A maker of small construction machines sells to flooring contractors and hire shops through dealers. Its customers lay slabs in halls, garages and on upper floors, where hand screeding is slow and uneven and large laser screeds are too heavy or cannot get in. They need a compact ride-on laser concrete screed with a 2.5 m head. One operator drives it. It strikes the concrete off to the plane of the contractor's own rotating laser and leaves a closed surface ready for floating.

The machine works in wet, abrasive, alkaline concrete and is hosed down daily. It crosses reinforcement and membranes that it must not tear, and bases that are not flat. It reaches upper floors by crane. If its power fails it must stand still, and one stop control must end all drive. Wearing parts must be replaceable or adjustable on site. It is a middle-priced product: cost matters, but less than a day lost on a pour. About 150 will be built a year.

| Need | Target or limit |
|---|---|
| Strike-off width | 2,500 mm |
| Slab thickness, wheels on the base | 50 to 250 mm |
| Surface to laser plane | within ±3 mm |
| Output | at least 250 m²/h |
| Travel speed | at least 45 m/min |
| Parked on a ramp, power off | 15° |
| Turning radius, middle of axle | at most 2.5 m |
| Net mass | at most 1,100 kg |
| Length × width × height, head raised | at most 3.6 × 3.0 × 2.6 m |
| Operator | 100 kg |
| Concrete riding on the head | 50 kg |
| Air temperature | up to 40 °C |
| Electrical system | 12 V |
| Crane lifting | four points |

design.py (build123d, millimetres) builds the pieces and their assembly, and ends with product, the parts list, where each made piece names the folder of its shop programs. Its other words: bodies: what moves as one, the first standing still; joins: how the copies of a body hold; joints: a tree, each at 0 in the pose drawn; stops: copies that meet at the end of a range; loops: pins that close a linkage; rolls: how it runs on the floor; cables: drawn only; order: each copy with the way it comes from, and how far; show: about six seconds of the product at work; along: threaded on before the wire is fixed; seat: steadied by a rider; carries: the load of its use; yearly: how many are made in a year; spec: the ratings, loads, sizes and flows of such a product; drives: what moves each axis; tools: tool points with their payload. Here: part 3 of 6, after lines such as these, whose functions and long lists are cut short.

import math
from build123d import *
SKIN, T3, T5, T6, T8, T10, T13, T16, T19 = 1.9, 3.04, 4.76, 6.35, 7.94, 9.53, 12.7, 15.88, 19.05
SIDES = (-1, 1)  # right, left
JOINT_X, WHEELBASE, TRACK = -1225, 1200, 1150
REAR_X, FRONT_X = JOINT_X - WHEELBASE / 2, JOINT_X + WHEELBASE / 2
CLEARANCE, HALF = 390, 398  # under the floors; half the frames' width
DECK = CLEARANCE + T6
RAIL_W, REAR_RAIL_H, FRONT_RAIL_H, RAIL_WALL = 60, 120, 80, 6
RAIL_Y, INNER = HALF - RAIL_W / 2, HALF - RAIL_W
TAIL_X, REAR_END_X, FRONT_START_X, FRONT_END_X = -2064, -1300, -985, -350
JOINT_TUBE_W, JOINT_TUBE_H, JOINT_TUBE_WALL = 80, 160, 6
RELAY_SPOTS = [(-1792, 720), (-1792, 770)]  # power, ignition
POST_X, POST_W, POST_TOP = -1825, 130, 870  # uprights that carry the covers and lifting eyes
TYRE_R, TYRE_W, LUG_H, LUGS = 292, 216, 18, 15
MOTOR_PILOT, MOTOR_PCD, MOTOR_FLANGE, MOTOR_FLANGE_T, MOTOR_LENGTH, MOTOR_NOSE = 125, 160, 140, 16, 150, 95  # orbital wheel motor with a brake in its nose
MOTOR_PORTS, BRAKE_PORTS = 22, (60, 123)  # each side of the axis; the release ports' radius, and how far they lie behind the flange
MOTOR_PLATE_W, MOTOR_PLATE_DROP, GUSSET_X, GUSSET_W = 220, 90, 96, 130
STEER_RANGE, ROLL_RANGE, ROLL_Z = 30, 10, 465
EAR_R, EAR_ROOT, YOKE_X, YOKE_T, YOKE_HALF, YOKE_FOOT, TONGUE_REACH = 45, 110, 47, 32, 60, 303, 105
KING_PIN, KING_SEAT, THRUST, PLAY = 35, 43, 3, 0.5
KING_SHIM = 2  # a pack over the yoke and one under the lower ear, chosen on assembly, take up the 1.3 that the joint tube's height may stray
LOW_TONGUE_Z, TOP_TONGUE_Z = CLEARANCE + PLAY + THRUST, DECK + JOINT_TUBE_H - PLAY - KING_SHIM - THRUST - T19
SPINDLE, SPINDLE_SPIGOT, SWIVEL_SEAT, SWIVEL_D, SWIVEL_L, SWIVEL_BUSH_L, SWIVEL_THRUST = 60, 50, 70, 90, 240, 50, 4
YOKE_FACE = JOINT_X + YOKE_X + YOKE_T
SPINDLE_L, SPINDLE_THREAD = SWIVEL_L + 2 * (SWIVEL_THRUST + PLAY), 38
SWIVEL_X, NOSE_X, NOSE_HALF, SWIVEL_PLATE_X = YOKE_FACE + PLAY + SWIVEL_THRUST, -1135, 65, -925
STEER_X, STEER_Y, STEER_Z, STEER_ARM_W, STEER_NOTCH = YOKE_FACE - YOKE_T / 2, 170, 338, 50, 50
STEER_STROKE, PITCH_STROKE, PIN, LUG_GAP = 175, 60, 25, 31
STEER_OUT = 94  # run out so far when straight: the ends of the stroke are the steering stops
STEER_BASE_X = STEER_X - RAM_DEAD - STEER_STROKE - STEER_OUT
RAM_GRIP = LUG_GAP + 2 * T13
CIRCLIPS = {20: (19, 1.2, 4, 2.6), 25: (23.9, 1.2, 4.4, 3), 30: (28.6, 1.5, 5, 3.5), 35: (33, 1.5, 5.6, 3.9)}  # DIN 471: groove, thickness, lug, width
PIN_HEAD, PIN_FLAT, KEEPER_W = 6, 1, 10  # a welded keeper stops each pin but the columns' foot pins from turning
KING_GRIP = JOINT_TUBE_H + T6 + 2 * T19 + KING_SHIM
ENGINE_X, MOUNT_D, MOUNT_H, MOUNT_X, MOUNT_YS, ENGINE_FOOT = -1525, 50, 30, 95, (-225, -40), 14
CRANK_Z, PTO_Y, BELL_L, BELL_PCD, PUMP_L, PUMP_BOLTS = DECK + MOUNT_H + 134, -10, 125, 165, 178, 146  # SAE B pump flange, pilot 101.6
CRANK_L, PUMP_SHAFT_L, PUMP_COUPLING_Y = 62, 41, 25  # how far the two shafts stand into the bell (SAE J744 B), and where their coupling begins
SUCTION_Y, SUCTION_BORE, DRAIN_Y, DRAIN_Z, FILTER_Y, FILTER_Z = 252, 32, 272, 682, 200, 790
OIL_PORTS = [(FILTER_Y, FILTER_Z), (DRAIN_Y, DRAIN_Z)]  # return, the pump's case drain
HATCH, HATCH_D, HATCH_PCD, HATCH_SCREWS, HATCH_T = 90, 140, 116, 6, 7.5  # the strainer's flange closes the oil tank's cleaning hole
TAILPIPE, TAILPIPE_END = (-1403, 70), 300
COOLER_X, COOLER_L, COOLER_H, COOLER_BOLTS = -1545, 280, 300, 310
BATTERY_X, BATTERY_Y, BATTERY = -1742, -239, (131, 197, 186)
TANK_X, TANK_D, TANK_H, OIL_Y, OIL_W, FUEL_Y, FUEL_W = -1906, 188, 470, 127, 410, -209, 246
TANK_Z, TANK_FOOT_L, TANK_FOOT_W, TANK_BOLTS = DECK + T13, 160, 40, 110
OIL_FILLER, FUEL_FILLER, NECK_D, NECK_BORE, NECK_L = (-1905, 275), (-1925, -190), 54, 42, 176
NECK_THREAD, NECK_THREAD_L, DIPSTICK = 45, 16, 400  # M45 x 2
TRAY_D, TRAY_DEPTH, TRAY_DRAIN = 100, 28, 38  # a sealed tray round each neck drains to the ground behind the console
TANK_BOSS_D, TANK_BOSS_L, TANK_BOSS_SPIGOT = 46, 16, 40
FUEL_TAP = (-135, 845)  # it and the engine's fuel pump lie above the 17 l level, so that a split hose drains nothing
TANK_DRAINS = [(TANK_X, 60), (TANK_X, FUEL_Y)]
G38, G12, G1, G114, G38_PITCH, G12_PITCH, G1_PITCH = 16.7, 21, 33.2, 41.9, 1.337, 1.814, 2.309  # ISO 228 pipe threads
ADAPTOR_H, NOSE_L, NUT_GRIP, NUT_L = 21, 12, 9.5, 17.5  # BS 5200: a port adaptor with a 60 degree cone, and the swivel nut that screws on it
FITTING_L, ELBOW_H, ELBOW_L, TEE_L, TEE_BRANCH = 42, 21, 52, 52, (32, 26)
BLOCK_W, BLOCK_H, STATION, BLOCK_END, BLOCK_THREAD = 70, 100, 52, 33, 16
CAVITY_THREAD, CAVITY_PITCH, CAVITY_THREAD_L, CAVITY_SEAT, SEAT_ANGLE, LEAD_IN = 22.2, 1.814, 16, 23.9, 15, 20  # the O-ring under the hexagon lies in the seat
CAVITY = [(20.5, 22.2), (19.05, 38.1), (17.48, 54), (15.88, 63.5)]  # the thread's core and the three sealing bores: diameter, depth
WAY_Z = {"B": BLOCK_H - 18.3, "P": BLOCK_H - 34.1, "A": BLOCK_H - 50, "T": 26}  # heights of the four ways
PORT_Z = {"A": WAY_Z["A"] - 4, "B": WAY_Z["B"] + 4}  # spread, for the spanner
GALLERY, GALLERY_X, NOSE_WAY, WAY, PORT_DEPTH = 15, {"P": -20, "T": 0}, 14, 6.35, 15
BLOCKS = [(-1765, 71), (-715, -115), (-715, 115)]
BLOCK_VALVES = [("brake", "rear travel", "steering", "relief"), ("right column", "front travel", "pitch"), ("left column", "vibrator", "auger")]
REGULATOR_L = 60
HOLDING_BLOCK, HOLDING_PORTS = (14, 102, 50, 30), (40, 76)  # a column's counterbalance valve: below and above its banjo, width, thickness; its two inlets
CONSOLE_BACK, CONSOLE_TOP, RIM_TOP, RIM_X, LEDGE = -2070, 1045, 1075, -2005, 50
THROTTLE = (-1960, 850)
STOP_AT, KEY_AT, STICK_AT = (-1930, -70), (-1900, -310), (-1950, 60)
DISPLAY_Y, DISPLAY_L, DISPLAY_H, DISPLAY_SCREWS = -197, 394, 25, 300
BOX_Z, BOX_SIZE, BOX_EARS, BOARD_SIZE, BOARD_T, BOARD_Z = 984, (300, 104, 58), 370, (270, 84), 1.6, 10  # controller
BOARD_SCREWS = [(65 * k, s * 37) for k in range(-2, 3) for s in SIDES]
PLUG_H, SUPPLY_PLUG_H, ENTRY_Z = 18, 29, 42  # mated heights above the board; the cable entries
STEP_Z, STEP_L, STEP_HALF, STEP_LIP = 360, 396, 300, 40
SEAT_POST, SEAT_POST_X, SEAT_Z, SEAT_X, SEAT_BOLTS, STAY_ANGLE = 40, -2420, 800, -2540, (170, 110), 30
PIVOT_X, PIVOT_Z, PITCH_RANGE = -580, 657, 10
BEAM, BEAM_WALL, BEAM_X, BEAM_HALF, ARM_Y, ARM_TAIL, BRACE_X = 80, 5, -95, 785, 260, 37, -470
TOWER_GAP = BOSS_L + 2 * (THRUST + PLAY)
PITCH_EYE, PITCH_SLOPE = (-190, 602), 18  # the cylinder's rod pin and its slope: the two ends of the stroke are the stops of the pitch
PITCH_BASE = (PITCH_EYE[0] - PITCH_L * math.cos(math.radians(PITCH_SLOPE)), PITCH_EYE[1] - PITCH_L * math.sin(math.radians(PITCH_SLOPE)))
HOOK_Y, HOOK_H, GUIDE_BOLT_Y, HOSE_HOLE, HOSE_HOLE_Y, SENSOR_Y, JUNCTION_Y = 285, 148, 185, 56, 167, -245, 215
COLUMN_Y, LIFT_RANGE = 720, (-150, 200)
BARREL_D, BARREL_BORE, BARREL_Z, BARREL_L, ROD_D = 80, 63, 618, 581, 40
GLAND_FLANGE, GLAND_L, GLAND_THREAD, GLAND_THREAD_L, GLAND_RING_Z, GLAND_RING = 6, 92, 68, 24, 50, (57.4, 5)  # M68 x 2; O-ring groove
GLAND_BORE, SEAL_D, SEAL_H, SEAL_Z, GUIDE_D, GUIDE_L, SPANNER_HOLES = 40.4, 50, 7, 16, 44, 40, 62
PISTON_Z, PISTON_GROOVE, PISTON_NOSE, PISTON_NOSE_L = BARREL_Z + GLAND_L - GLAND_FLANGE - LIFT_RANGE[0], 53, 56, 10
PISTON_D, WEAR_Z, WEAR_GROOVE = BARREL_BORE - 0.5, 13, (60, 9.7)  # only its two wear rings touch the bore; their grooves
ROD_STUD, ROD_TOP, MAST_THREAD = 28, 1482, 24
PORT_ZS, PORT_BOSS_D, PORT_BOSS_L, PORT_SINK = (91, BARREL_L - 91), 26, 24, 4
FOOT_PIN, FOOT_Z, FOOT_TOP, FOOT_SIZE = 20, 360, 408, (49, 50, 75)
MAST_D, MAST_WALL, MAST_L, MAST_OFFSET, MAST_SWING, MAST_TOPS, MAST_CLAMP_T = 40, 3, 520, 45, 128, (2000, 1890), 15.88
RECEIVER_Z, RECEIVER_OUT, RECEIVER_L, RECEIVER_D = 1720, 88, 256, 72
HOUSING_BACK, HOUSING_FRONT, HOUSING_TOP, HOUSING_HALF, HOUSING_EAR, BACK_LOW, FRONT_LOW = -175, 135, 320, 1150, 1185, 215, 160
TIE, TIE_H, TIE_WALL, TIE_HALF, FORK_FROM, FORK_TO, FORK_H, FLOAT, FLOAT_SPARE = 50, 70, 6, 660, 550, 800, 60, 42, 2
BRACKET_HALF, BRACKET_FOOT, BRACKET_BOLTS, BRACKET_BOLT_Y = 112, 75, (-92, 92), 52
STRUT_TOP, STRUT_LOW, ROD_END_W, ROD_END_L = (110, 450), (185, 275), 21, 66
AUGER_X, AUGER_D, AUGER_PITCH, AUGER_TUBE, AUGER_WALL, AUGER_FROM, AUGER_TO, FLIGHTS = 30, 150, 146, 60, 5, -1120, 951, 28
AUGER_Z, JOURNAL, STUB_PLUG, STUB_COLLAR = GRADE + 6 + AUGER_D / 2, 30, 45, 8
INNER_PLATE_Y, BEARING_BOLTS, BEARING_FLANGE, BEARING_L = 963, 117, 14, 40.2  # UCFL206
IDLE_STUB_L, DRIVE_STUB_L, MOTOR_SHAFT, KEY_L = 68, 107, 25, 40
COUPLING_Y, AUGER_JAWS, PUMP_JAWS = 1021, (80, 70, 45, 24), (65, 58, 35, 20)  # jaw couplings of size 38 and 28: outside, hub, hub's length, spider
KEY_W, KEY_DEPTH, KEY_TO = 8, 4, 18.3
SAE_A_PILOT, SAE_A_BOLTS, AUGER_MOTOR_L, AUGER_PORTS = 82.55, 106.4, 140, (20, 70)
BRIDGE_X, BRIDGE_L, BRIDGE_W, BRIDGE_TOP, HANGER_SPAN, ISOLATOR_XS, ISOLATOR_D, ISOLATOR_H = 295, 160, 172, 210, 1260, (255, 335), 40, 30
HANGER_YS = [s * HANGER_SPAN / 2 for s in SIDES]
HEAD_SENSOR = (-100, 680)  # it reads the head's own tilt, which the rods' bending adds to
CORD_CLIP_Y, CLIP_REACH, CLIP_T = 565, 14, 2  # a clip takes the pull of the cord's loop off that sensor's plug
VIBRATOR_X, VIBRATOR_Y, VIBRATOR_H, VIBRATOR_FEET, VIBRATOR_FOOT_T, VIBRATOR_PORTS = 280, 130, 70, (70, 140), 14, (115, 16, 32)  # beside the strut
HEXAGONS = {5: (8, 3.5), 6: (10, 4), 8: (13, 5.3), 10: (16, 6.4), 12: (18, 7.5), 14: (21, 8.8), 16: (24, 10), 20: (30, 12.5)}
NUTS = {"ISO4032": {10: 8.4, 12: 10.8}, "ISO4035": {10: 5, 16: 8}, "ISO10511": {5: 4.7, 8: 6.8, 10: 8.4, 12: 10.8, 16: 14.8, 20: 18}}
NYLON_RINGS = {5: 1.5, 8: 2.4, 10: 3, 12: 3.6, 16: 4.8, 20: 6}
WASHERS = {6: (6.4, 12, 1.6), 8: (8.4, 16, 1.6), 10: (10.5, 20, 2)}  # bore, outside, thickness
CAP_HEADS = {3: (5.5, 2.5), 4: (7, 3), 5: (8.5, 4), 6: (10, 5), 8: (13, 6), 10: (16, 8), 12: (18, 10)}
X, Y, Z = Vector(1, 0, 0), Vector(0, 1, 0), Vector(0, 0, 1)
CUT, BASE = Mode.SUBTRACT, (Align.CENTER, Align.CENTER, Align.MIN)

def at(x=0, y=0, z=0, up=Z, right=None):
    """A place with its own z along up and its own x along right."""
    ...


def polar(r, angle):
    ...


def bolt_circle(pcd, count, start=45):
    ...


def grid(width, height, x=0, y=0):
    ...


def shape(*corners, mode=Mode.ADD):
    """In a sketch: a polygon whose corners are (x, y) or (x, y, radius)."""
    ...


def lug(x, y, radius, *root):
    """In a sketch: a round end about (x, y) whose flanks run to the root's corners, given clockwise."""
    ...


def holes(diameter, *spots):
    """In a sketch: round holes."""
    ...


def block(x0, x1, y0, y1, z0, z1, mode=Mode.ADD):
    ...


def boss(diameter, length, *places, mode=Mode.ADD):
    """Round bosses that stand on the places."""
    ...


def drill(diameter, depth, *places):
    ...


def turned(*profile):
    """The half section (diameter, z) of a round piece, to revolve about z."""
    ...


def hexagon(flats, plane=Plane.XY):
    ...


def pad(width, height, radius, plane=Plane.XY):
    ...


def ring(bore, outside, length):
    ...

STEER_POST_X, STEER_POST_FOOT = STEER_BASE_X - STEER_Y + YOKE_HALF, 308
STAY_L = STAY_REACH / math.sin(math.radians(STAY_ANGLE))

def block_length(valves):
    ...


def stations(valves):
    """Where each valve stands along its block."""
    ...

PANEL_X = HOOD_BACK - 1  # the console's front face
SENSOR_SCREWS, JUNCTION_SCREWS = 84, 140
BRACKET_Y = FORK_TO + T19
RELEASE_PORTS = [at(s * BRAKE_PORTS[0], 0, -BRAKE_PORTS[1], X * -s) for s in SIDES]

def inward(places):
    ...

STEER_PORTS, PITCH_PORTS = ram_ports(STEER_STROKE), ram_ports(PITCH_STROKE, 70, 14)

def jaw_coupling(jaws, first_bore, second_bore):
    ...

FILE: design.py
def make_bearing_outer_ring():
    with BuildPart() as part:
        revolve(turned((39.8, 9.7), (52, 9.7), (52, 8.5), (62, 8.5), (62, 27.5), (52, 27.5), (52, 26.3), (39.8, 26.3)))
    return part.part


def make_bearing_inner_ring():
    with BuildPart() as part:
        revolve(turned((JOURNAL, 2.1), (39.7, 2.1), (39.7, BEARING_L), (JOURNAL, BEARING_L)))
        drill(6, 1.6, *[at(*polar(19.9, a), BEARING_L - 5, (*polar(-1, a), 0), Z) for a in (-100, 20)])  # its two grub screws
    return part.part


def make_vibrator():
    """Its shaft is the x axis."""
    reach, spread, rise = VIBRATOR_PORTS
    with BuildPart() as housing:
        boss(100, 110, at(-55, up=X))
        boss(112, 6, *[at(x - 3, up=X) for x in (-52, -31, -10, 10, 31, 52)])
        block(-52, 52, -38, 38, -VIBRATOR_H, -25)
        with BuildSketch(Plane.XY.offset(-VIBRATOR_H)):
            RectangleRounded(104, 166, 12)
            holes(11, *grid(*VIBRATOR_FEET))
        extrude(amount=VIBRATOR_FOOT_T)
        drill(84, 50, at(-25, up=X))
        drill(30.1, 110, at(-55, up=X))
    return housing.part


def make_vibrator_cap():
    with BuildPart() as cap:
        revolve(turned((88, 0), (92, 0), (92, 42, 10), (0, 42), (0, 40), (88, 40, 8)))
    return cap.part


def make_vibrator_motor():
    reach, spread, rise = VIBRATOR_PORTS
    with BuildPart() as motor:
        boss(92, 28, at(55, up=X))
        extrude(pad(66, 2 * rise, 8, Plane.YZ.offset(83)), 54)
        drill(G38, 13, *[at(reach, s * spread, rise, -Z) for s in SIDES])
        drill(14.1, 30, at(55, up=X))
    return motor.part


def make_vibrator_rotor():
    with BuildPart() as rotor:
        boss(30, 108, at(-54, up=X))
        boss(14, 28, at(54, up=X))
        with BuildSketch(Plane.YZ):
            Circle(38)
            with Locations((0, 20)):
                Rectangle(80, 40, mode=CUT)
            Circle(20)
        extrude(amount=18, both=True)  # 0.009 kg m: 2 kN at 4500 a minute
    return rotor.part


# ---------------------------------------------------------------- bought: engine bay

FUEL_PUMP = at(-120, FUEL_TAP[0] - PTO_Y, 266, -X)


def make_engine():
    """The crankshaft is the y axis, and the power take-off face y = 0."""
    foot = DECK + MOUNT_H - CRANK_Z
    with BuildPart() as engine:
        with BuildSketch(Plane.XZ):
            shape((-62, foot), (62, foot), (72, -70, 20), (118, -30, 30), (118, 70, 40), (0, 125, 40), (-118, 70, 40), (-118, -30, 30), (-72, -70, 20))
        extrude(amount=240)
        for y in MOUNT_YS:
            block(-MOUNT_X - 20, MOUNT_X + 20, y - PTO_Y - 20, y - PTO_Y + 20, foot, foot + ENGINE_FOOT)
            drill(11, ENGINE_FOOT, *[at(s * MOUNT_X, y - PTO_Y, foot) for s in SIDES])
        boss(262, 62, at(0, -240, 0, -Y))  # the fan's shroud
        boss(190, 18, at(0, -302, 0, -Y))  # its screen
        for s in SIDES:  # two finned cylinders with their rocker covers
            barrel = Plane((0, -135 + s * 15, 0), Y, (s, 0, 1))
            extrude(pad(100, 92, 20, barrel), 215)
            for k in range(6):
                extrude(pad(136, 124, 24, barrel.offset(125 + 14 * k)), 5)
            extrude(pad(92, 80, 16, barrel.offset(215)), 24)
        extrude(pad(90, 90, 15, Plane((0, -135, 110))), 110)  # carburettor
        extrude(pad(200, 170, 45, Plane((0, -150, 220))), 80)  # air cleaner
        boss(26, 22, *inward([FUEL_PUMP]))
        boss(66, 140, at(-112, -240, 12, Y))  # starter
        boss(28.575, CRANK_L, at(up=Y))
        block(-3.2, 3.2, 10, 56, 0, 17)  # its key
        drill(10, 22, *[at(x, 0, z, -Y) for x, z in bolt_circle(BELL_PCD, 4)])
        block(-70, 70, -60, 0, 100, 190)  # exhaust flange
        drill(8, 18, *[at(s * 50, 0, 165, -Y) for s in SIDES])
    return engine.part


def make_muffler():
    """In the engine's own frame."""
    x, y = TAILPIPE[0] - ENGINE_X, TAILPIPE[1] - PTO_Y
    with BuildPart() as muffler:
        extrude(pad(96, 110, 40, Plane((-115, y + 8, 240), Y, X)), 260)
        block(-65, 65, 0, 8, 150, 180)
        boss(28, y, at(0, 0, 165, Y))
        boss(40, 60, at(0, y, 145))
        boss(32, 240 + CRANK_Z - TAILPIPE_END, at(x, y, 240, -Z))
        drill(28, 150, at(x, y, TAILPIPE_END - CRANK_Z))
        drill(9, 8, *[at(s * 50, 0, 165, Y) for s in SIDES])
    return muffler.part


def make_bell_housing():
    with BuildPart() as bell:
        revolve(turned((110, 0), (190, 0), (190, 12), (132, 12), (126, BELL_L - 18), (174, BELL_L - 18), (174, BELL_L), (101.6, BELL_L), (101.6, BELL_L - 14), (110, BELL_L - 18)))
        drill(11, 12, *[at(*p) for p in bolt_circle(BELL_PCD, 4)])
        drill(12, 18, *[at(s * PUMP_BOLTS / 2, 0, BELL_L, -Z) for s in SIDES])
    return bell.part


def make_pump_coupling():
    with BuildPart() as coupling:
        add(jaw_coupling(PUMP_JAWS, 28.6, 22.25))
        block(-3.2, 3.2, -17.4, 0, 0, PUMP_JAWS[2], CUT)
    return coupling.part


PUMP_PORT_Y = SUCTION_Y - PTO_Y - BELL_L
PUMP_SUCTION, PUMP_OUTLET, PUMP_DRAIN, PUMP_COIL = at(-70, PUMP_PORT_Y, 0, -X), at(70, PUMP_PORT_Y, 0, X), at(0, PUMP_PORT_Y, 80), at(-78, 60, 78, -X)


def make_pump():
    """Its shaft is the y axis, and its flange seats on y = 0."""
    with BuildPart() as pump:
        with BuildSketch(Plane.XZ):
            lug(PUMP_BOLTS / 2, 0, 15, (0, -62), (0, 62))
            lug(-PUMP_BOLTS / 2, 0, 15, (0, 62), (0, -62))
            holes(14, *[(s * PUMP_BOLTS / 2, 0) for s in SIDES])
        extrude(amount=-14)
        boss(101.55, 9, at(up=-Y))
        boss(22.22, PUMP_SHAFT_L, at(up=-Y))
        boss(108, 100, at(up=Y))
        extrude(pad(140, 160, 22, Plane((0, 100, 0), X, Y)), PUMP_L - 100)
        block(-22, 22, 30, 100, 40, 96)  # pressure compensator
        boss(34, 58, *inward([PUMP_COIL]))  # without current it vents the compensator, and the pump goes to zero stroke
        extrude(hexagon(17, Plane((0, PUMP_L, -45), X, Y)), 8)  # stroke limiter
        for port, size, depth in ((PUMP_SUCTION, G114, 20), (PUMP_OUTLET, G12, 16), (PUMP_DRAIN, G38, 14)):
            drill(size, depth, *inward([port]))
    return pump.part


COOLER_PORTS = [(120, 50), (120, 276)]  # inlet and outlet: along, up


def make_oil_cooler():
    with BuildPart() as cooler:
        block(-COOLER_L / 2, COOLER_L / 2, -26, 26, 0, COOLER_H)
        block(-COOLER_BOLTS / 2 - 12, COOLER_BOLTS / 2 + 12, -20, 20, 0, 5)
        for k in range(13):
            block(-100, 100, 20, 26, 22 + 20 * k, 34 + 20 * k, CUT)
        block(-COOLER_L / 2, COOLER_L / 2, 26, RAIL_W / 2 - 0.1, 0, COOLER_H)  # a foam seal to the hood, round the grille
        block(10 - COOLER_L / 2, COOLER_L / 2 - 10, 26, RAIL_W / 2, 20, COOLER_H - 16, CUT)
        boss(190, 36, at(0, -26, 165, -Y))  # its fan draws outside air in through the core
        drill(6.6, 5, *[at(s * COOLER_BOLTS / 2) for s in SIDES])
        drill(G12, 16, *[at(x, -26, z, Y) for x, z in COOLER_PORTS])
    return cooler.part


FILTER_INLET, FILTER_TAIL = at(44, 32, 0, Y), 44


def make_oil_filter():
    """It screws into the tank along -x."""
    with BuildPart() as part:
        boss(G1, 15, at(up=-X))
        extrude(pad(64, 50, 8, Plane.YZ), 84)
        boss(76, 110, at(44, 0, -25, -Z))
        boss(19, FILTER_TAIL, at(up=-X))  # for the dip hose
        drill(G12, 16, *inward([FILTER_INLET]))
    return part.part


TAIL_L, COCK_L = 50, 56


def make_suction_strainer():
    with BuildPart() as part:
        boss(HATCH_D, HATCH_T)
        boss(HATCH - 10, 130, at(up=-Z))
        boss(SUCTION_BORE + 6, TAIL_L)
        drill(HATCH - 14, 126, at(z=-2, up=-Z))
        drill(SUCTION_BORE, TAIL_L + 2, at(z=-2))
        drill(9, HATCH_T, *[at(*p) for p in bolt_circle(HATCH_PCD, HATCH_SCREWS, 0)])
    return part.part


def hose_tail(thread, flats, hose, bore, length):
    with BuildPart() as part:
        boss(thread, 16, at(z=-16))
        extrude(hexagon(flats), 10)
        boss(hose, length)
        drill(bore, length + 16, at(z=-16))
    return part.part


def make_suction_tail():
    return hose_tail(G114, 50, SUCTION_BORE + 6, SUCTION_BORE, TAIL_L)


def make_drain_tail():
    return hose_tail(G1, 41, 10, 8, 30)


def make_fuel_pickup():
    """A fuel cock, with its lever above and its filter bowl below; +y is up."""
    with BuildPart() as part:
        add(hose_tail(G1, 41, 8, 6, COCK_L))
        boss(8, 30, at(up=-Z))
        block(-12, 12, -12, 12, 10, 40)
        boss(24, 44, at(0, 0, 26, -Y))
        boss(10, 20, at(0, 0, 26, Y))
        block(-3, 3, 17, 25, 20, 54)
        drill(6, COCK_L + 30, at(z=-30))
    return part.part


def make_spill_tray():
    """The panel's top is z = 0. Its collar is drawn free, smaller than the neck that it grips."""
    collar, floor = NECK_D - 1, 3 - TRAY_DEPTH
    with BuildPart() as tray:
        revolve(turned((collar, -TRAY_DEPTH), (TRAY_D - 4, -TRAY_DEPTH), (TRAY_D - 2, -8), (TRAY_D + 2, -SKIN), (TRAY_D, -SKIN), (TRAY_D, 0), (TRAY_D + 12, 0), (TRAY_D + 12, 2.5, 2), (TRAY_D - 8, 2.5),
                       (TRAY_D - 10, floor), (collar + 6, floor), (collar + 6, floor + 8), (collar, floor + 8)))
        boss(9, 14, at(-TRAY_DRAIN, 0, -TRAY_DEPTH, -Z))
        drill(6, 17, at(-TRAY_DRAIN, 0, floor, -Z))
    return tray.part


def make_power_relay():
    with BuildPart() as relay:
        block(-8, 8, -8, 12, 0, 2)
        block(-15, 15, 11, 41, 0, 30)
        drill(6.4, 2)
    return relay.part


def make_mast_cap():
    """Its rib is drawn free, larger than the bore that it grips."""
    bore = MAST_D - 2 * MAST_WALL
    with BuildPart() as cap:
        revolve(turned((0, 3), (MAST_D, 3, 2), (MAST_D, 0), (bore, 0), (bore, -2), (bore + 1, -3), (bore + 1, -10), (bore - 2, -14), (bore - 5, -14), (bore - 5, 0), (0, 0)))
    return cap.part


def grommet(bore, hole, sheet):
    """The sheet lies between z = 0 and its thickness."""
    with BuildPart() as part:
        revolve(turned((bore, -3), (hole - 1, -3), (hole + 2, 0), (hole, 0), (hole, sheet), (hole + 5, sheet), (hole + 5, sheet + 2, 1), (bore, sheet + 2)))
    return part.part


def make_grommet():
    return grommet(6, 12, SKIN)


def make_hose_grommet():
    return grommet(HOSE_HOLE - 6, HOSE_HOLE, BEAM_WALL)


def make_filler_cap():
    with BuildPart() as cap:
        revolve(turned((0, 12), (68, 12, 5), (68, -8), (NECK_D + 0.4, -8), (NECK_D + 0.4, 0), (NECK_THREAD, 0), (NECK_THREAD, -13), (0, -13)))
        drill(8, 16, *[at(*p, -4) for p in bolt_circle(72, 8)])
        boss(5, DIPSTICK, at(up=-Z))
    return cap.part


BATTERY_POSTS = [(35, s * 70) for s in SIDES]


def make_battery():
    with BuildPart() as battery:
        extrude(pad(*BATTERY[:2], 5), BATTERY[2])
        boss(17, 18, *[at(*p, BATTERY[2]) for p in BATTERY_POSTS])
    return battery.part


def make_isolator():
    """A switch and fuse that clamp on the battery's plus post."""
    with BuildPart() as part:
        block(-14, 14, -24, 60, 0, 18)
        boss(26, 14, at(0, 36, 18))
        drill(17, 18)
        block(-1, 1, -24, 0, 0, 18, CUT)
        drill(6.6, 14, at(14, -16, 9, -X))
        drill(6, 14, at(-14, -16, 9, X))
    return part.part


def mount_plate(diameter, thread, stud):
    with BuildPart() as plate:
        boss(diameter - 0.6, 2)
        boss(thread, stud, at(up=-Z))
    return plate.part


def mount_rubber(diameter, height):
    with BuildPart() as rubber:
        boss(diameter, height - 4, at(z=2))
    return rubber.part


def make_engine_mount_plate():
    return mount_plate(MOUNT_D, 10, 28)


def make_engine_mount_rubber():
    return mount_rubber(MOUNT_D, MOUNT_H)


def make_isolator_plate():
    return mount_plate(ISOLATOR_D, 8, 23)


def make_isolator_rubber():
    return mount_rubber(ISOLATOR_D, ISOLATOR_H)


def cartridge(coils):
    """Its hexagon seats on z = 0; its O-rings are left out"""
    with BuildPart() as valve:
        boss(CAVITY_THREAD, CAVITY_THREAD_L - 3, at(up=-Z))
        for diameter, depth in CAVITY[1:]:
            boss(diameter - 0.05, depth - 1.5, at(up=-Z))
        boss(CAVITY_THREAD, WAY, *[at(z=WAY_Z[way] - BLOCK_H - WAY / 2) for way in "APB"], mode=CUT)  # oil passes round the cage at each way
        boss(10, CAVITY[-1][1] - 1.5, at(up=-Z))
        extrude(hexagon(27), 10)
        boss(16, 24 + 52 * coils)
        for k in range(coils):
            boss(44, 50, at(z=12 + 52 * k))
            block(-36, 0, -9, 9, 32 + 52 * k, 50 + 52 * k)  # the coil's socket
    return valve.part


def make_control_valve():
    return cartridge(2)


def make_solenoid_valve():
    return cartridge(1)


def make_relief_valve():
    return cartridge(0)


def make_flow_regulator():
    with BuildPart() as valve:
        boss(G38, 12, at(up=-Z))
        extrude(hexagon(22), REGULATOR_L)
        drill(G38, 13, at(z=REGULATOR_L, up=-Z))
        drill(7, REGULATOR_L + 12, at(z=-12))
    return valve.part


HOLDING_WAYS = [*[at(-x, 0, HOLDING_BLOCK[3]) for x in HOLDING_PORTS], at(-HOLDING_BLOCK[1], 0, HOLDING_BLOCK[3] / 2, -X)]  # two from the manifold, one to the upper port


def make_holding_valve():
    """Its banjo bolt screws into the column's lower port, which bears the head; -x is up."""
    below, above, width, thickness = HOLDING_BLOCK
    with BuildPart() as valve:
        block(-above, below, -width / 2, width / 2, 0, thickness)
        boss(G38, 12, at(up=-Z))
        extrude(hexagon(22), thickness + 8)
        for s, x in zip(SIDES, HOLDING_PORTS):
            extrude(hexagon(22, Plane((-x, s * width / 2, thickness / 2), X, Y * s)), 18)
        drill(G38, 13, *inward(HOLDING_WAYS))
        drill(7, 24, at(z=-12))
    return valve.part


SMALL_FITTING, LARGE_FITTING = (G38, 22, 7), (G12, 27, 10)  # thread, hexagon, bore


def adaptor(thread, flats, bore):
    """The seal that is captive under its hexagon seats on z = 0."""
    with BuildPart() as part:
        boss(thread, ADAPTOR_H + 12, at(z=-12))
        extrude(hexagon(flats), ADAPTOR_H - NOSE_L)
        drill(bore, ADAPTOR_H + 12, at(z=-12))
    return part.part


def make_port_adaptor():
    return adaptor(*SMALL_FITTING)


def make_main_adaptor():
    return adaptor(*LARGE_FITTING)


def hose_end(thread, flats, bore, ferrule, bent=False):
    """Its swivel nut draws it onto an adaptor's nose at z = 0; a bent one's hose leaves along x."""
    way, length = (at(z=ELBOW_H, up=X), ELBOW_L) if bent else (at(), FITTING_L)
    with BuildPart() as end:
        extrude(hexagon(flats, Plane.XY.offset(-NUT_GRIP)), NUT_L)
        boss(17, ELBOW_H + 8 if bent else FITTING_L)
        boss(14, length, way)
        boss(ferrule, 30, way * at(z=length - 30))
        drill(thread, NUT_GRIP, at(up=-Z))
        drill(bore, ELBOW_H + bore / 2)
        drill(bore, length, way)
    return end.part


def make_hose_end():
    return hose_end(*SMALL_FITTING, 21)


def make_hose_elbow():
    return hose_end(*SMALL_FITTING, 19, bent=True)


def make_motor_hose_end():
    return hose_end(*LARGE_FITTING, 21)


def make_main_hose_end():
    return hose_end(*LARGE_FITTING, 25, bent=True)


TEE_NOSES = [at(z=TEE_L), at(TEE_BRANCH[0], 0, TEE_BRANCH[1], X)]  # run, branch


def make_motor_tee():
    thread, flats, bore = LARGE_FITTING
    branch = at(z=TEE_BRANCH[1], up=X)
    with BuildPart() as tee:
        boss(thread, TEE_L + 12, at(z=-12))
        extrude(hexagon(flats), 10)
        block(-12, 12, -12, 12, TEE_BRANCH[1] - 12, TEE_BRANCH[1] + 12)
        boss(thread, TEE_BRANCH[0], branch)
        drill(bore, TEE_L + 12, at(z=-12))
        drill(bore, TEE_BRANCH[0], branch)
    return tee.part


def screw_plug(thread, head, key):
    with BuildPart() as plug:
        boss(thread, 12, at(up=-Z))
        boss(head, 5)
        extrude(hexagon(key, Plane.XY.offset(5)), -7, mode=CUT)
    return plug.part


def make_port_plug():
    return screw_plug(G38, 22, 8)


def make_gallery_plug():
    return screw_plug(G12, 26, 10)


UNION_L = BLOCKS[2][1] - BLOCKS[1][1] - block_length(BLOCK_VALVES[1])


def make_union():
    with BuildPart() as union:
        boss(G12, UNION_L + 24, at(z=-12))
        extrude(hexagon(27), UNION_L)
        drill(12, UNION_L + 24, at(z=-12))
    return union.part


def make_grease_nipple():
    with BuildPart() as nipple:
        boss(6, 5.5, at(up=-Z))
        extrude(hexagon(7), 4)
        revolve(turned((0, 4), (4.6, 4), (4.6, 7), (6.5, 8.5), (4, 11), (0, 11)))
    return nipple.part


# ---------------------------------------------------------------- bought: seals and links

def u_cup(bore, outside):
    """Its heel lies on z = 0; the lips are drawn free, wider than the groove that they press in."""
    middle, flare = (bore + outside) / 2, 0.8
    with BuildPart() as seal:
        revolve(turned((bore, 0), (outside, 0), (outside + flare, SEAL_H - 3), (outside + flare, SEAL_H), (outside - 3, SEAL_H), (middle, 3), (bore + 3, SEAL_H), (bore - flare, SEAL_H), (bore - flare, SEAL_H - 3)))
    return seal.part


def make_rod_seal():
    return u_cup(ROD_D, SEAL_D)


def make_piston_seal():
    """Drawn free, larger than the room that it presses in."""
    return ring(PISTON_GROOVE - 0.5, BARREL_BORE + 1, SEAL_H - 0.8)


def make_wiper():
    """Its steel case is a press fit in the gland."""
    case = SEAL_D + 0.2
    with BuildPart() as wiper:
        revolve(turned((ROD_D + 3, 0), (SEAL_D - 0.6, 0), (case, 1), (case, SEAL_H), (ROD_D + 2, SEAL_H), (ROD_D, SEAL_H + 2), (ROD_D, SEAL_H - 1)))
    return wiper.part


def make_wear_ring():
    groove, width = WEAR_GROOVE
    return ring(groove, BARREL_BORE - 0.06, width - 0.2)


def make_king_shim():
    return ring(KING_PIN, 45, KING_SHIM)


def make_guide_bush():
    return ring(ROD_D, GUIDE_D, GUIDE_L)


def make_gland_ring():
    with BuildPart() as part:
        Torus((57 + 3.5) / 2, 3.5 / 2)
    return part.part


def circlip(size):
    groove, thickness, height, width = CIRCLIPS[size]
    with BuildPart() as clip:
        with BuildSketch():
            with Locations((0, 0.2 * width)):
                Circle(groove / 2 + 0.8 * width)
            with Locations((0, -groove / 2)):
                Rectangle(12, 2 * height - 1)
            Circle(groove / 2, mode=CUT)
            with Locations((0, -groove / 2)):
                Rectangle(4, 3 * height, mode=CUT)
            holes(2, *[(s * 4, -groove / 2 - height / 2 + 0.5) for s in SIDES])
        extrude(amount=thickness)
    return clip.part


def make_king_clip():
    return circlip(KING_PIN)


def make_pin_clip():
    return circlip(PIN)


def make_auger_clip():
    return circlip(JOURNAL)


def make_foot_clip():
    return circlip(FOOT_PIN)


def make_auger_key():
    with BuildPart() as key:
        with BuildSketch():
            SlotOverall(KEY_L, KEY_W)
        extrude(amount=7)
    return key.part


def make_rod_end():
    """The ball's bore is the y axis, and the stud points down."""
    with BuildPart() as end:
        boss(42, 15, at(0, -7.5, 0, Y))
        boss(22, ROD_END_W, at(0, -ROD_END_W / 2, 0, Y))
        boss(16, ROD_END_L - 14, at(z=-ROD_END_L))
        drill(16, ROD_END_W, at(0, -ROD_END_W / 2, 0, Y))
    return end.part


def make_left_hand_rod_end():
    return make_rod_end()


def make_left_hand_nut():
    with BuildPart() as nut:
        extrude(hexagon(HEXAGONS[16][0]), NUTS["ISO4035"][16])
        drill(16, NUTS["ISO4035"][16])
    return nut.part

def make_catch_bolt():
    with BuildPart() as bolt:
        boss(10, 60, at(up=-Z))
        revolve(turned((0, 0), (22.3, 0), (22.3, 1.5), (15, 3), (0, 3)))
        extrude(hexagon(15), 9.2)
    return bolt.part


# ---------------------------------------------------------------- bought: sensors and controls

def make_receiver():
    """The mast is its z axis; the receiver stands on -x and the knob on +x."""
    half = RECEIVER_L / 2
    with BuildPart() as body:
        for z in (-half, half - 28):
            extrude(pad(RECEIVER_D + 6, RECEIVER_D, 18, Plane((-RECEIVER_OUT, 0, z))), 28)
        block(-RECEIVER_OUT + 24, -RECEIVER_OUT + 42, -20, 20, 10 - half, half - 10)
        boss(20, RECEIVER_L - 20, at(-RECEIVER_OUT, 0, 10 - half))
        block(-RECEIVER_OUT + 40, 0, -18, 18, -45, 45)
        extrude(pad(72, 56, 12, Plane((4, 0, -45))), 90)
        boss(18, 34, at(-RECEIVER_OUT, 0, -half, -Z))  # its keyed plug
        drill(MAST_D + 0.1, 90, at(z=-45))
        drill(10, 22, at(40, up=-X))
    return body.part


def make_receiver_window():
    with BuildPart() as window:
        with BuildSketch(Plane((-RECEIVER_OUT, 0, 28 - RECEIVER_L / 2))):
            shape((24, -34), (-20, -34, 8), (-36, -16, 8), (-36, 16, 8), (-20, 34, 8), (24, 34))
            Circle(20, mode=CUT)
        extrude(amount=RECEIVER_L - 56)
    return window.part


def star_knob(size, thread, stud):
    with BuildPart() as knob:
        boss(0.4 * size, 0.35 * size)
        with BuildSketch(Plane.XY.offset(0.32 * size)):
            Circle(size / 2)
            holes(0.26 * size, *bolt_circle(1.1 * size, 7))
        extrude(amount=0.32 * size)
        boss(thread, stud, at(up=-Z))
    return knob.part


def make_receiver_knob():
    return star_knob(50, 10, 30)


def make_lid_knob():
    return star_knob(32, 6, 12)


def make_tilt_sensor():
    with BuildPart() as sensor:
        extrude(pad(56, SENSOR_SCREWS + 16, 6), 6)
        extrude(pad(56, 66, 5), 52)
        boss(14, 16, at(-28, 0, 34, -X))  # M12 plug
        drill(5.5, 6, *[at(0, s * SENSOR_SCREWS / 2) for s in SIDES])
    return sensor.part


def make_cord_clip():
    """The cord runs along y."""
    with BuildPart() as clip:
        with BuildSketch(Plane.XZ):
            shape((0, 0), (0, CLIP_T), (-CLIP_REACH - 6, CLIP_T), (-CLIP_REACH - 6, 0))
            with Locations((0, 3 + CLIP_T)):
                Circle(3 + CLIP_T)
            holes(6, (0, 3 + CLIP_T))
        extrude(amount=6, both=True)
        drill(5.3, CLIP_T, at(-CLIP_REACH))
    return clip.part


def make_junction_box():
    with BuildPart() as box:
        extrude(pad(60, JUNCTION_SCREWS + 16, 6), 6)
        extrude(pad(64, 120, 8, Plane.XY.offset(1)), 56)
        boss(14, 14, *[at(x, s * 60, 38, Y * s) for s in SIDES for x in (-16, 16)], at(-32, 0, 38, -X))  # M12 plugs
        drill(5.5, 6, *[at(0, s * JUNCTION_SCREWS / 2) for s in SIDES])
    return box.part


def panel_body(collar):
    """What the 22 mm controls share: collar, threaded barrel and contacts."""
    boss(30, collar)
    boss(22, 16, at(up=-Z))
    block(-7, 7, -7, 7, -46, -16)


def make_stop_button():
    with BuildPart() as button:
        panel_body(11)
        revolve(turned((0, 11), (20, 11), (20, 20), (40, 20), (40, 30, 5), (24, 37), (0, 37)))
    return button.part


def make_key_switch():
    with BuildPart() as switch:
        panel_body(10)
        block(-1.5, 1.5, -11, 11, 10, 30)
    return switch.part


def make_joystick():
    with BuildPart() as stick:
        panel_body(8)
        revolve(turned((0, 8), (28, 8), (9, 24), (9, 34), (22, 38), (22, 52, 7), (0, 52)))
    return stick.part


def make_throttle_lever():
    with BuildPart() as lever:
        panel_body(4)
        boss(54, 22, at(z=4))
        way = Vector(-0.42, 0.6, 0.68)
        boss(16, 50, at(22, -42, 22, way, way.cross(Z)))
        boss(34, 78, at(*(Vector(22, -42, 22) + way * 34), way, way.cross(Z)))
        block(0, 32, -56, 0, 8, 26)
    return lever.part


def make_toggle_switch():
    with BuildPart() as switch:
        block(-14, 14, -9, 9, -24, 0)
        boss(12, 11)
        revolve(turned((0, 11), (4, 11), (6, 28, 2), (0, 28)))
    return switch.part


def make_panel_nut():
    return ring(22, 29, 6)


def make_toggle_nut():
    with BuildPart() as nut:
        extrude(hexagon(14), 2.5)
        drill(12, 2.5)
    return nut.part


def make_grade_display():
    with BuildPart() as display:
        extrude(pad(RIM_X - CONSOLE_BACK, DISPLAY_L, 5), DISPLAY_H)
        fillet(display.edges().group_by(Axis.Z)[-1], 3)
        block(-34, -31, -170, 170, 6, 18, CUT)  # its row of lamps
        boss(14, 1.5, *[at(0, s * y, DISPLAY_H) for s in SIDES for y in (70, 100, 130)])  # for each side: auto or manual, grade up, grade down
        drill(5, 12, *[at(0, s * DISPLAY_SCREWS / 2) for s in SIDES])
    return display.part


BOX_GLANDS = (-110, -66, -22, 22, 66, 110)
BOX_SCREWS = grid(BOX_SIZE[0] - 12, BOX_SIZE[1] - 12)


def make_controller_box():
    length, width, height = BOX_SIZE
    with BuildPart() as box:
        extrude(pad(length, width, 6), height)
        extrude(pad(BOX_EARS + 24, 30, 6), 8)
        extrude(pad(length - 6, width - 6, 3, Plane.XY.offset(3)), height, mode=CUT)
        boss(10, height, *[at(*p) for p in BOX_SCREWS])
        boss(7, BOARD_Z, *[at(*p) for p in BOARD_SCREWS])
        boss(18, 5, *[at(x, -width / 2, ENTRY_Z, -Y) for x in BOX_GLANDS])  # sealed cable entries
        drill(12, 9, *[at(x, -width / 2 - 5, ENTRY_Z, Y) for x in BOX_GLANDS])
        drill(4, 12, *[at(*p, height, -Z) for p in BOX_SCREWS])
        drill(3, 8, *[at(*p, BOARD_Z, -Z) for p in BOARD_SCREWS])
        drill(6, 8, *[at(s * BOX_EARS / 2) for s in SIDES])
    return box.part


def make_controller_lid():
    with BuildPart() as lid:
        extrude(pad(*BOX_SIZE[:2], 6), 3)
        drill(4.5, 3, *[at(*p) for p in BOX_SCREWS])
    return lid.part


def make_seat():
    """It faces +x, and stands on z = 0."""
    def shell(inset):
        rows = [(14, 270, 340, 0), (45, 330, 415, 0), (110, 345, 440, -8), (245, 360, 440, -30)]
        return [pad(length - 2 * inset, width - 2 * inset, 110 - inset, Plane((x, 0, z + inset))) for z, length, width, x in rows]
    with BuildPart() as hollow:
        loft(shell(7))
    with BuildPart() as seat:
        loft(shell(0))
        add(hollow.part, mode=CUT)
        with BuildSketch(Plane.XZ):
            shape((260, 50), (-25, 75, 120), (-135, 260), (260, 260))
        extrude(amount=250, both=True, mode=CUT)
        extrude(pad(210, 150, 15), 18)
        drill(8, 14, *[at(*p) for p in grid(*SEAT_BOLTS)])
    return seat.part


def standard(name):
    """A screw, nut or washer, from its name in FASTENERS."""
    family, size = FASTENERS[name].split()
    d, *rest = (float(v) for v in size[1:].split("x"))
    with BuildPart() as part:
        if family in ("ISO4017", "ISO4762", "ISO7380", "ISO4026"):
            boss(d, rest[0], at(up=-Z))
        if family == "ISO4017":
            extrude(hexagon(HEXAGONS[d][0]), HEXAGONS[d][1])
        elif family == "ISO4762":
            boss(CAP_HEADS[d][0], d)
            extrude(hexagon(CAP_HEADS[d][1], Plane.XY.offset(d)), -0.55 * d, mode=CUT)
        elif family == "ISO7380":
            revolve(turned((0, 0), (1.75 * d, 0), (1.75 * d, 0.1 * d), (1.45 * d, 0.35 * d), (0.8 * d, 0.55 * d), (0, 0.55 * d)))
            extrude(hexagon(0.62 * d, Plane.XY.offset(0.55 * d)), -0.35 * d, mode=CUT)
        elif family == "ISO4026":
            extrude(hexagon(d / 2), -d / 2, mode=CUT)
        elif family == "ISO7089":
            add(ring(*WASHERS[d]))
        elif family == "CLINCH":
            boss(11, 4)
            boss(8.7, 0.9, at(up=-Z))
            drill(d, 5, at(z=-1))
        elif family in NUTS:
            extrude(hexagon(HEXAGONS[d][0]), NUTS[family][d])
            if family == "ISO10511":
                boss(0.9 * HEXAGONS[d][0], NUTS[family][d] + NYLON_RINGS[d])
            drill(d, 2 * d)
    return part.part


# ---------------------------------------------------------------- where each copy stands

def side_on(x, y, z, thickness):
    """A plate drawn in side view, with its middle at y."""
    return at(x, y + thickness / 2, z, -Y, X)


def crosswise(x, z):
    """A tube that lies across the machine."""
    return at(x, 0, z, Z, Y)


def clip_on(pin, size, grip):
    return pin * Pos(0, 0, -grip - PLAY - 0.05 - CIRCLIPS[size][1])


WHEELS = [(x, s) for x in (REAR_X, FRONT_X) for s in SIDES]
WHEEL_NAMES = ["rear right wheel", "rear left wheel", "front right wheel", "front left wheel"]
AXLES = [at(x, s * HALF, TYRE_R, Y * s, X) for x, s in WHEELS]
REAR_RAIL_Z, FRONT_RAIL_Z = DECK + REAR_RAIL_H / 2, DECK + FRONT_RAIL_H / 2
ARM_ZS = (STEER_Z - LUG_GAP / 2 - T13, STEER_Z + LUG_GAP / 2)
KING_AT = at(JOINT_X, 0, DECK + JOINT_TUBE_H + T19)
STEERING = at(STEER_BASE_X, STEER_Y, STEER_Z, -Y, X)
PITCH_WAY = Vector(math.cos(math.radians(PITCH_SLOPE)), 0, math.sin(math.radians(PITCH_SLOPE)))
PITCHING = at(PITCH_BASE[0], 0, PITCH_BASE[1], PITCH_WAY.cross(Y), PITCH_WAY)
RAM_PINS = [at(x, STEER_Y, ARM_ZS[0], -Z, way) for x, way in ((STEER_BASE_X, X), (STEER_X, Y))] + [at(x, RAM_GRIP / 2, z, Y, way) for (x, z), way in ((PITCH_BASE, Z), (PITCH_EYE, -X))]
ARM_PINS = [at(PIVOT_X, s * (ARM_Y + TOWER_GAP / 2 + T13), PIVOT_Z, Y * s, Z) for s in SIDES]
FOOT_PINS = [at(TIE / 2 + T10, s * COLUMN_Y, FOOT_Z, X) for s in SIDES]
ENGINE, BELL, PUMP = at(ENGINE_X, PTO_Y, CRANK_Z), at(ENGINE_X, PTO_Y, CRANK_Z, Y, X), at(ENGINE_X, PTO_Y + BELL_L, CRANK_Z)
MOUNTS = [(ENGINE_X + s * MOUNT_X, y) for s in SIDES for y in MOUNT_YS]
TANK_FACE, TANK_TOP = TANK_X + TANK_D / 2, TANK_Z + TANK_H
TANK_BOSSES = [at(TANK_FACE, y, z, X) for y, z in (*OIL_PORTS, FUEL_TAP)]
TANK_FLANGE, DRAIN_BOSSES = at(TANK_FACE, SUCTION_Y, CRANK_Z, X), [at(*p, TANK_Z, -Z) for p in TANK_DRAINS]
COOLER, FILTER = at(COOLER_X, RAIL_Y, DECK + REAR_RAIL_H), at(TANK_FACE + TANK_BOSS_L, FILTER_Y, FILTER_Z)
BATTERY_TOP = DECK + BATTERY[2]
POSTS = [at(BATTERY_X + x, BATTERY_Y + y, BATTERY_TOP) for x, y in BATTERY_POSTS]  # plus, minus
VALVE_SPOTS = {valve: at(x, y + along, DECK + BLOCK_H, Z, -X if x < JOINT_X else X) for (x, y), valves in zip(BLOCKS, BLOCK_VALVES) for valve, along in stations(valves).items()}
BARRELS = [at(0, s * COLUMN_Y, BARREL_Z, Z, Y * -s) for s in SIDES]
GLANDS = [b * g for b in BARRELS for g in (at(z=-GLAND_FLANGE), at(z=BARREL_L + GLAND_FLANGE, up=-Z))]
PORT_BOSSES = [b * at(BARREL_D / 2 - PORT_SINK, 0, z, X, -Z) for b in BARRELS for z in PORT_ZS]
PISTONS = [at(0, s * COLUMN_Y, PISTON_Z) for s in SIDES]
MAST_CLAMPS = [at(0, s * COLUMN_Y, ROD_TOP, Z, (*polar(1, s * MAST_SWING), 0)) for s in SIDES]
MASTS = [(polar(MAST_OFFSET, MAST_SWING)[0], s * (COLUMN_Y + polar(MAST_OFFSET, MAST_SWING)[1])) for s in SIDES]
STRUT_WAY = Vector(STRUT_TOP[0] - STRUT_LOW[0], 0, STRUT_TOP[1] - STRUT_LOW[1]).normalized()
STRUT = at(STRUT_LOW[0], 0, STRUT_LOW[1], STRUT_WAY, Y.cross(STRUT_WAY))
AUGER = at(AUGER_X, AUGER_FROM, AUGER_Z, Y, X)
DRIVE_STUB = at(AUGER_X, AUGER_TO, AUGER_Z, Y, X)
BEARINGS = [at(AUGER_X, -HOUSING_HALF, AUGER_Z, -Y, X), at(AUGER_X, INNER_PLATE_Y + T16, AUGER_Z, Y, X)]
AUGER_MOTOR = at(AUGER_X, HOUSING_HALF, AUGER_Z, Y, -X)
VIBRATOR = at(VIBRATOR_X, VIBRATOR_Y, BRIDGE_TOP + VIBRATOR_H)
ISOLATORS = [(x, y) for y in HANGER_YS for x in ISOLATOR_XS]
RELAYS = [at(x, T13 - HALF, z, Y) for x, z in RELAY_SPOTS]
COUPLING, HEAD_TILT = at(AUGER_X, COUPLING_Y, AUGER_Z, Y, X), at(*HEAD_SENSOR, HOUSING_TOP, Z, Y)
CONTROLLER = at(PANEL_X - SKIN, 0, BOX_Z, -X, -Y)
CONTROLS = [at(*p, CONSOLE_TOP) for p in (STOP_AT, KEY_AT, STICK_AT)] + [at(THROTTLE[0], -HALF - SKIN, THROTTLE[1], -Y, X)]
DISPLAY_X = (RIM_X + CONSOLE_BACK) / 2
BRACKET_SPOTS = [(x, s * (BRACKET_Y + BRACKET_BOLT_Y)) for s in SIDES for x in BRACKET_BOLTS]
VIBRATOR_SPOTS = grid(*VIBRATOR_FEET, VIBRATOR_X, VIBRATOR_Y)
STAY_WAY = Vector(-math.sin(math.radians(STAY_ANGLE)), 0, math.cos(math.radians(STAY_ANGLE)))


def block_port(valve, way):
    x, y, _ = VALVE_SPOTS[valve].position
    return at(x + BLOCK_W / 2, y, DECK + PORT_Z[way], X)


def block_ends(number, side):
    """The mouths of the pressure and the return gallery."""
    x, y = BLOCKS[number]
    return [at(x + GALLERY_X[way], y + side * block_length(BLOCK_VALVES[number]) / 2, DECK + WAY_Z[way], Y * side) for way in "PT"]


def aimed(port, way, dip=0):
    """A port whose bent hose end is swivelled to lead along way, and so many degrees downward."""
    level, down = polar(1, dip)
    return at(*port.position, Plane(port).z_dir, Vector(way).normalized() * level - Z * down)


def ports(name, body, end, *places):
    return {f"{name} {k + 1}": (body, end, place) for k, place in enumerate(places)}


COLUMN_PORTS = [b * at(z=PORT_BOSS_L) for b in PORT_BOSSES]
VIBRATOR_WAYS = [VIBRATOR * at(VIBRATOR_PORTS[0], s * VIBRATOR_PORTS[1], VIBRATOR_PORTS[2]) for s in SIDES]
REAR_PORTS, FORE_PORTS = ([at(x + k * MOTOR_PORTS, s * (HALF - MOTOR_LENGTH), TYRE_R, Y * -s) for x, s in WHEELS] for k in SIDES)
REAR_RELEASES, FORE_RELEASES = (inward([axle * port for axle in AXLES]) for port in RELEASE_PORTS)
END, ELBOW, MOTOR_END, MAIN_END = "Hose end", "Hose elbow", "Motor hose end", "Main hose end"
PORTS = {  # each takes an adaptor and a hose end: its body, that end, and its place
    **ports("rear block brake", "rear", ELBOW, aimed(block_port("brake", "B"), -Z)),
    **{name: port for block, body, valves in (("rear block", "rear", BLOCK_VALVES[0][1:3]), ("front block", "front", BLOCK_VALVES[1] + BLOCK_VALVES[2])) for valve in valves
       for name, port in ports(f"{block} {valve}", body, END, *[block_port(valve, way) for way in "AB"]).items()},
    **ports("rear block inlet", "rear", MAIN_END, *[aimed(port, X) for port in block_ends(0, 1)]),
    **ports("rear block outlet", "rear", MAIN_END, *[aimed(port, X, dip) for port, dip in zip(block_ends(0, -1), (22, 50))]),
    **ports("front block inlet", "front", MAIN_END, *[aimed(port, -X, dip) for port, dip in zip(block_ends(1, -1), (35, 25))]),
    **ports("pump outlet", "rear", MAIN_END, aimed(PUMP * PUMP_OUTLET, -Z)),
    **ports("pump drain", "rear", ELBOW, aimed(PUMP * PUMP_DRAIN, -X)),
    **ports("cooler", "rear", MAIN_END, *[aimed(COOLER * at(x, -26, z, -Y), way) for (x, z), way in zip(COOLER_PORTS, (-Z, -X))]),
    **ports("filter", "rear", MAIN_END, aimed(FILTER * FILTER_INLET, X)),
    **ports("axle rear motor", "rear", MOTOR_END, *REAR_PORTS[:2]),
    **ports("axle front motor", "front", MOTOR_END, *REAR_PORTS[2:]),
    **ports("axle rear brake", "rear", END, *FORE_RELEASES[:2]),
    **ports("axle rear link", "rear", ELBOW, *[aimed(port, Y * -s) for port, s in zip(REAR_RELEASES[:2], SIDES)]),
    **ports("axle front brake", "front", END, REAR_RELEASES[3]),
    **ports("axle front link", "front", ELBOW, *[aimed(port, Y * -s, 35) for port, s in zip(FORE_RELEASES[2:], SIDES)]),
    **ports("steering", "steering barrel", ELBOW, *[aimed(STEERING * port, way) for port, way in zip(STEER_PORTS, (X - Y, -X - Y * 0.3))]),
    **ports("pitch", "pitch barrel", ELBOW, *[aimed(PITCHING * port, -PITCH_WAY) for port in PITCH_PORTS]),
    **ports("column right valve", "lift frame", END, *[COLUMN_PORTS[0] * way for way in HOLDING_WAYS]),
    **ports("column left valve", "lift frame", END, *[COLUMN_PORTS[2] * way for way in HOLDING_WAYS]),
    **ports("column top", "lift frame", ELBOW, *COLUMN_PORTS[1::2]),
    **ports("vibrator", "head", END, VIBRATOR_WAYS[0], VIBRATOR_WAYS[1] * at(z=REGULATOR_L)),
    **ports("auger", "head", MOTOR_END, *[AUGER_MOTOR * at(s * AUGER_PORTS[0], 48, AUGER_PORTS[1], Y) for s in SIDES]),
}
NOSES = {
    **{name: (body, end, place * at(z=ADAPTOR_H)) for name, (body, end, place) in PORTS.items()},
    **{name: nose for wheel, (x, _), tee in zip(WHEEL_NAMES, WHEELS, FORE_PORTS) for name, nose in ports(f"{wheel} tee", "rear" if x == REAR_X else "front", MOTOR_END, *[tee * way for way in TEE_NOSES]).items()},
}
ADAPTED = {adaptor: [name for name, port in PORTS.items() if port[1] in ends] for adaptor, ends in (("Port adaptor", (END, ELBOW)), ("Main adaptor", (MOTOR_END, MAIN_END)))}
ENDED = {end: [name for name, nose in NOSES.items() if nose[1] == end] for end in (END, MAIN_END, MOTOR_END, ELBOW)}

PLACES = {
    # rear frame
    "Rear floor": [at(z=CLEARANCE)],
    "Right rear rail": [at((TAIL_X + REAR_END_X) / 2, -RAIL_Y, REAR_RAIL_Z)],
    "Left rear rail": [at((TAIL_X + REAR_END_X) / 2, RAIL_Y, REAR_RAIL_Z)],
    "Joint tube": [crosswise(REAR_END_X - JOINT_TUBE_W / 2, DECK + JOINT_TUBE_H / 2)],
    "Tail tube": [crosswise(TAIL_X + RAIL_W / 2, REAR_RAIL_Z)],
    "Joint ear": [at(JOINT_X, 0, z) for z in (CLEARANCE - T19, DECK + JOINT_TUBE_H)],
    "Motor plate": [side_on(x, s * (HALF - T13 / 2), TYRE_R, T13) for x, s in WHEELS],
    "Motor gusset": [at(x + k * GUSSET_X + s * T8 / 2, s * (HALF - T13), CLEARANCE, X * -s, Y * -s) for x, s in WHEELS for k in SIDES],
    "Cover post": [side_on(POST_X, s * (HALF - T13 / 2), DECK + REAR_RAIL_H, T13) for s in SIDES],
    "Steering post": [side_on(STEER_POST_X, STEER_Y, CLEARANCE, T19)],
    "Steering arm": [at(STEER_BASE_X, STEER_Y, z) for z in ARM_ZS],
    "Steering lever": [at(STEER_X, STEER_Y, z, Z, Y) for z in ARM_ZS],
    "Footboard cheek": [side_on(TAIL_X, s * (STEP_HALF + T8 / 2), STEP_Z, T8) for s in SIDES],
    "Footboard": [at(TAIL_X - 4, 0, STEP_Z)],
    "Step tube": [crosswise(SEAT_POST_X, STEP_Z - T3 - SEAT_POST / 2)],
    "Seat post": [at(SEAT_POST_X, 0, STEP_Z, -X, Z)],
    "Seat stay": [at(SEAT_POST_X - SEAT_POST / 2, 0, SEAT_Z - STAY_L * STAY_WAY.Z, -Y, STAY_WAY)],
    "Seat plate": [at(SEAT_X, 0, SEAT_Z)],
    "Seat": [at(SEAT_X, 0, SEAT_Z + T6)],
    "Seat washer": [at(*p, SEAT_Z, -Z) for p in grid(*SEAT_BOLTS, SEAT_X)],
    "Seat bolt": [at(*p, SEAT_Z - WASHERS[8][2], -Z) for p in grid(*SEAT_BOLTS, SEAT_X)],
    # centre joint
    "Yoke plate": [at(JOINT_X + YOKE_X, 0, ROLL_Z, X)],
    "Lower tongue": [at(JOINT_X, 0, LOW_TONGUE_Z)],
    "Upper tongue": [at(JOINT_X, 0, TOP_TONGUE_Z)],
    "Hose loop": [at(STEER_X, 0, YOKE_FOOT, X, -Z)],
    "Spindle": [at(YOKE_FACE, 0, ROLL_Z, X)],
    "King bush": [at(JOINT_X, 0, LOW_TONGUE_Z, -Z), at(JOINT_X, 0, TOP_TONGUE_Z + T19)],
    "King pin": [KING_AT],
    "King shim": [at(JOINT_X, 0, z - KING_SHIM) for z in (DECK + JOINT_TUBE_H, CLEARANCE - T19)],
    "King clip": [clip_on(KING_AT, KING_PIN, KING_GRIP)],
    "Swivel tube": [at(SWIVEL_X, 0, ROLL_Z, X, Z)],
    "Swivel bush": [at(SWIVEL_X, 0, ROLL_Z, -X), at(SWIVEL_X + SWIVEL_L, 0, ROLL_Z, X)],
    "Grease nipple": [at(SWIVEL_X + SWIVEL_L / 2, 0, ROLL_Z + SWIVEL_D / 2)],
    "Swivel washer": [at(YOKE_FACE + SPINDLE_L, 0, ROLL_Z, X)],
    "Swivel bolt": [at(YOKE_FACE + SPINDLE_L + T13, 0, ROLL_Z, X)],
    "Steering cylinder": [STEERING],
    "Steering rod": [STEERING * Pos(STEER_OUT, 0, 0)],
    "Cylinder pin": RAM_PINS,
    "Pin keeper": [p * at(-size / 2 - PIN_FLAT - PLAY - KEEPER_W / 2) for size, pins in ((KING_PIN, [KING_AT]), (PIN, RAM_PINS + ARM_PINS)) for p in pins],
    "Pin clip": [clip_on(p, PIN, RAM_GRIP) for p in RAM_PINS] + [clip_on(p, PIN, TOWER_GAP + 2 * T13) for p in ARM_PINS],
    # front frame
    "Front floor": [at(z=CLEARANCE)],
    "Right front rail": [at((FRONT_START_X + FRONT_END_X) / 2, -RAIL_Y, FRONT_RAIL_Z)],
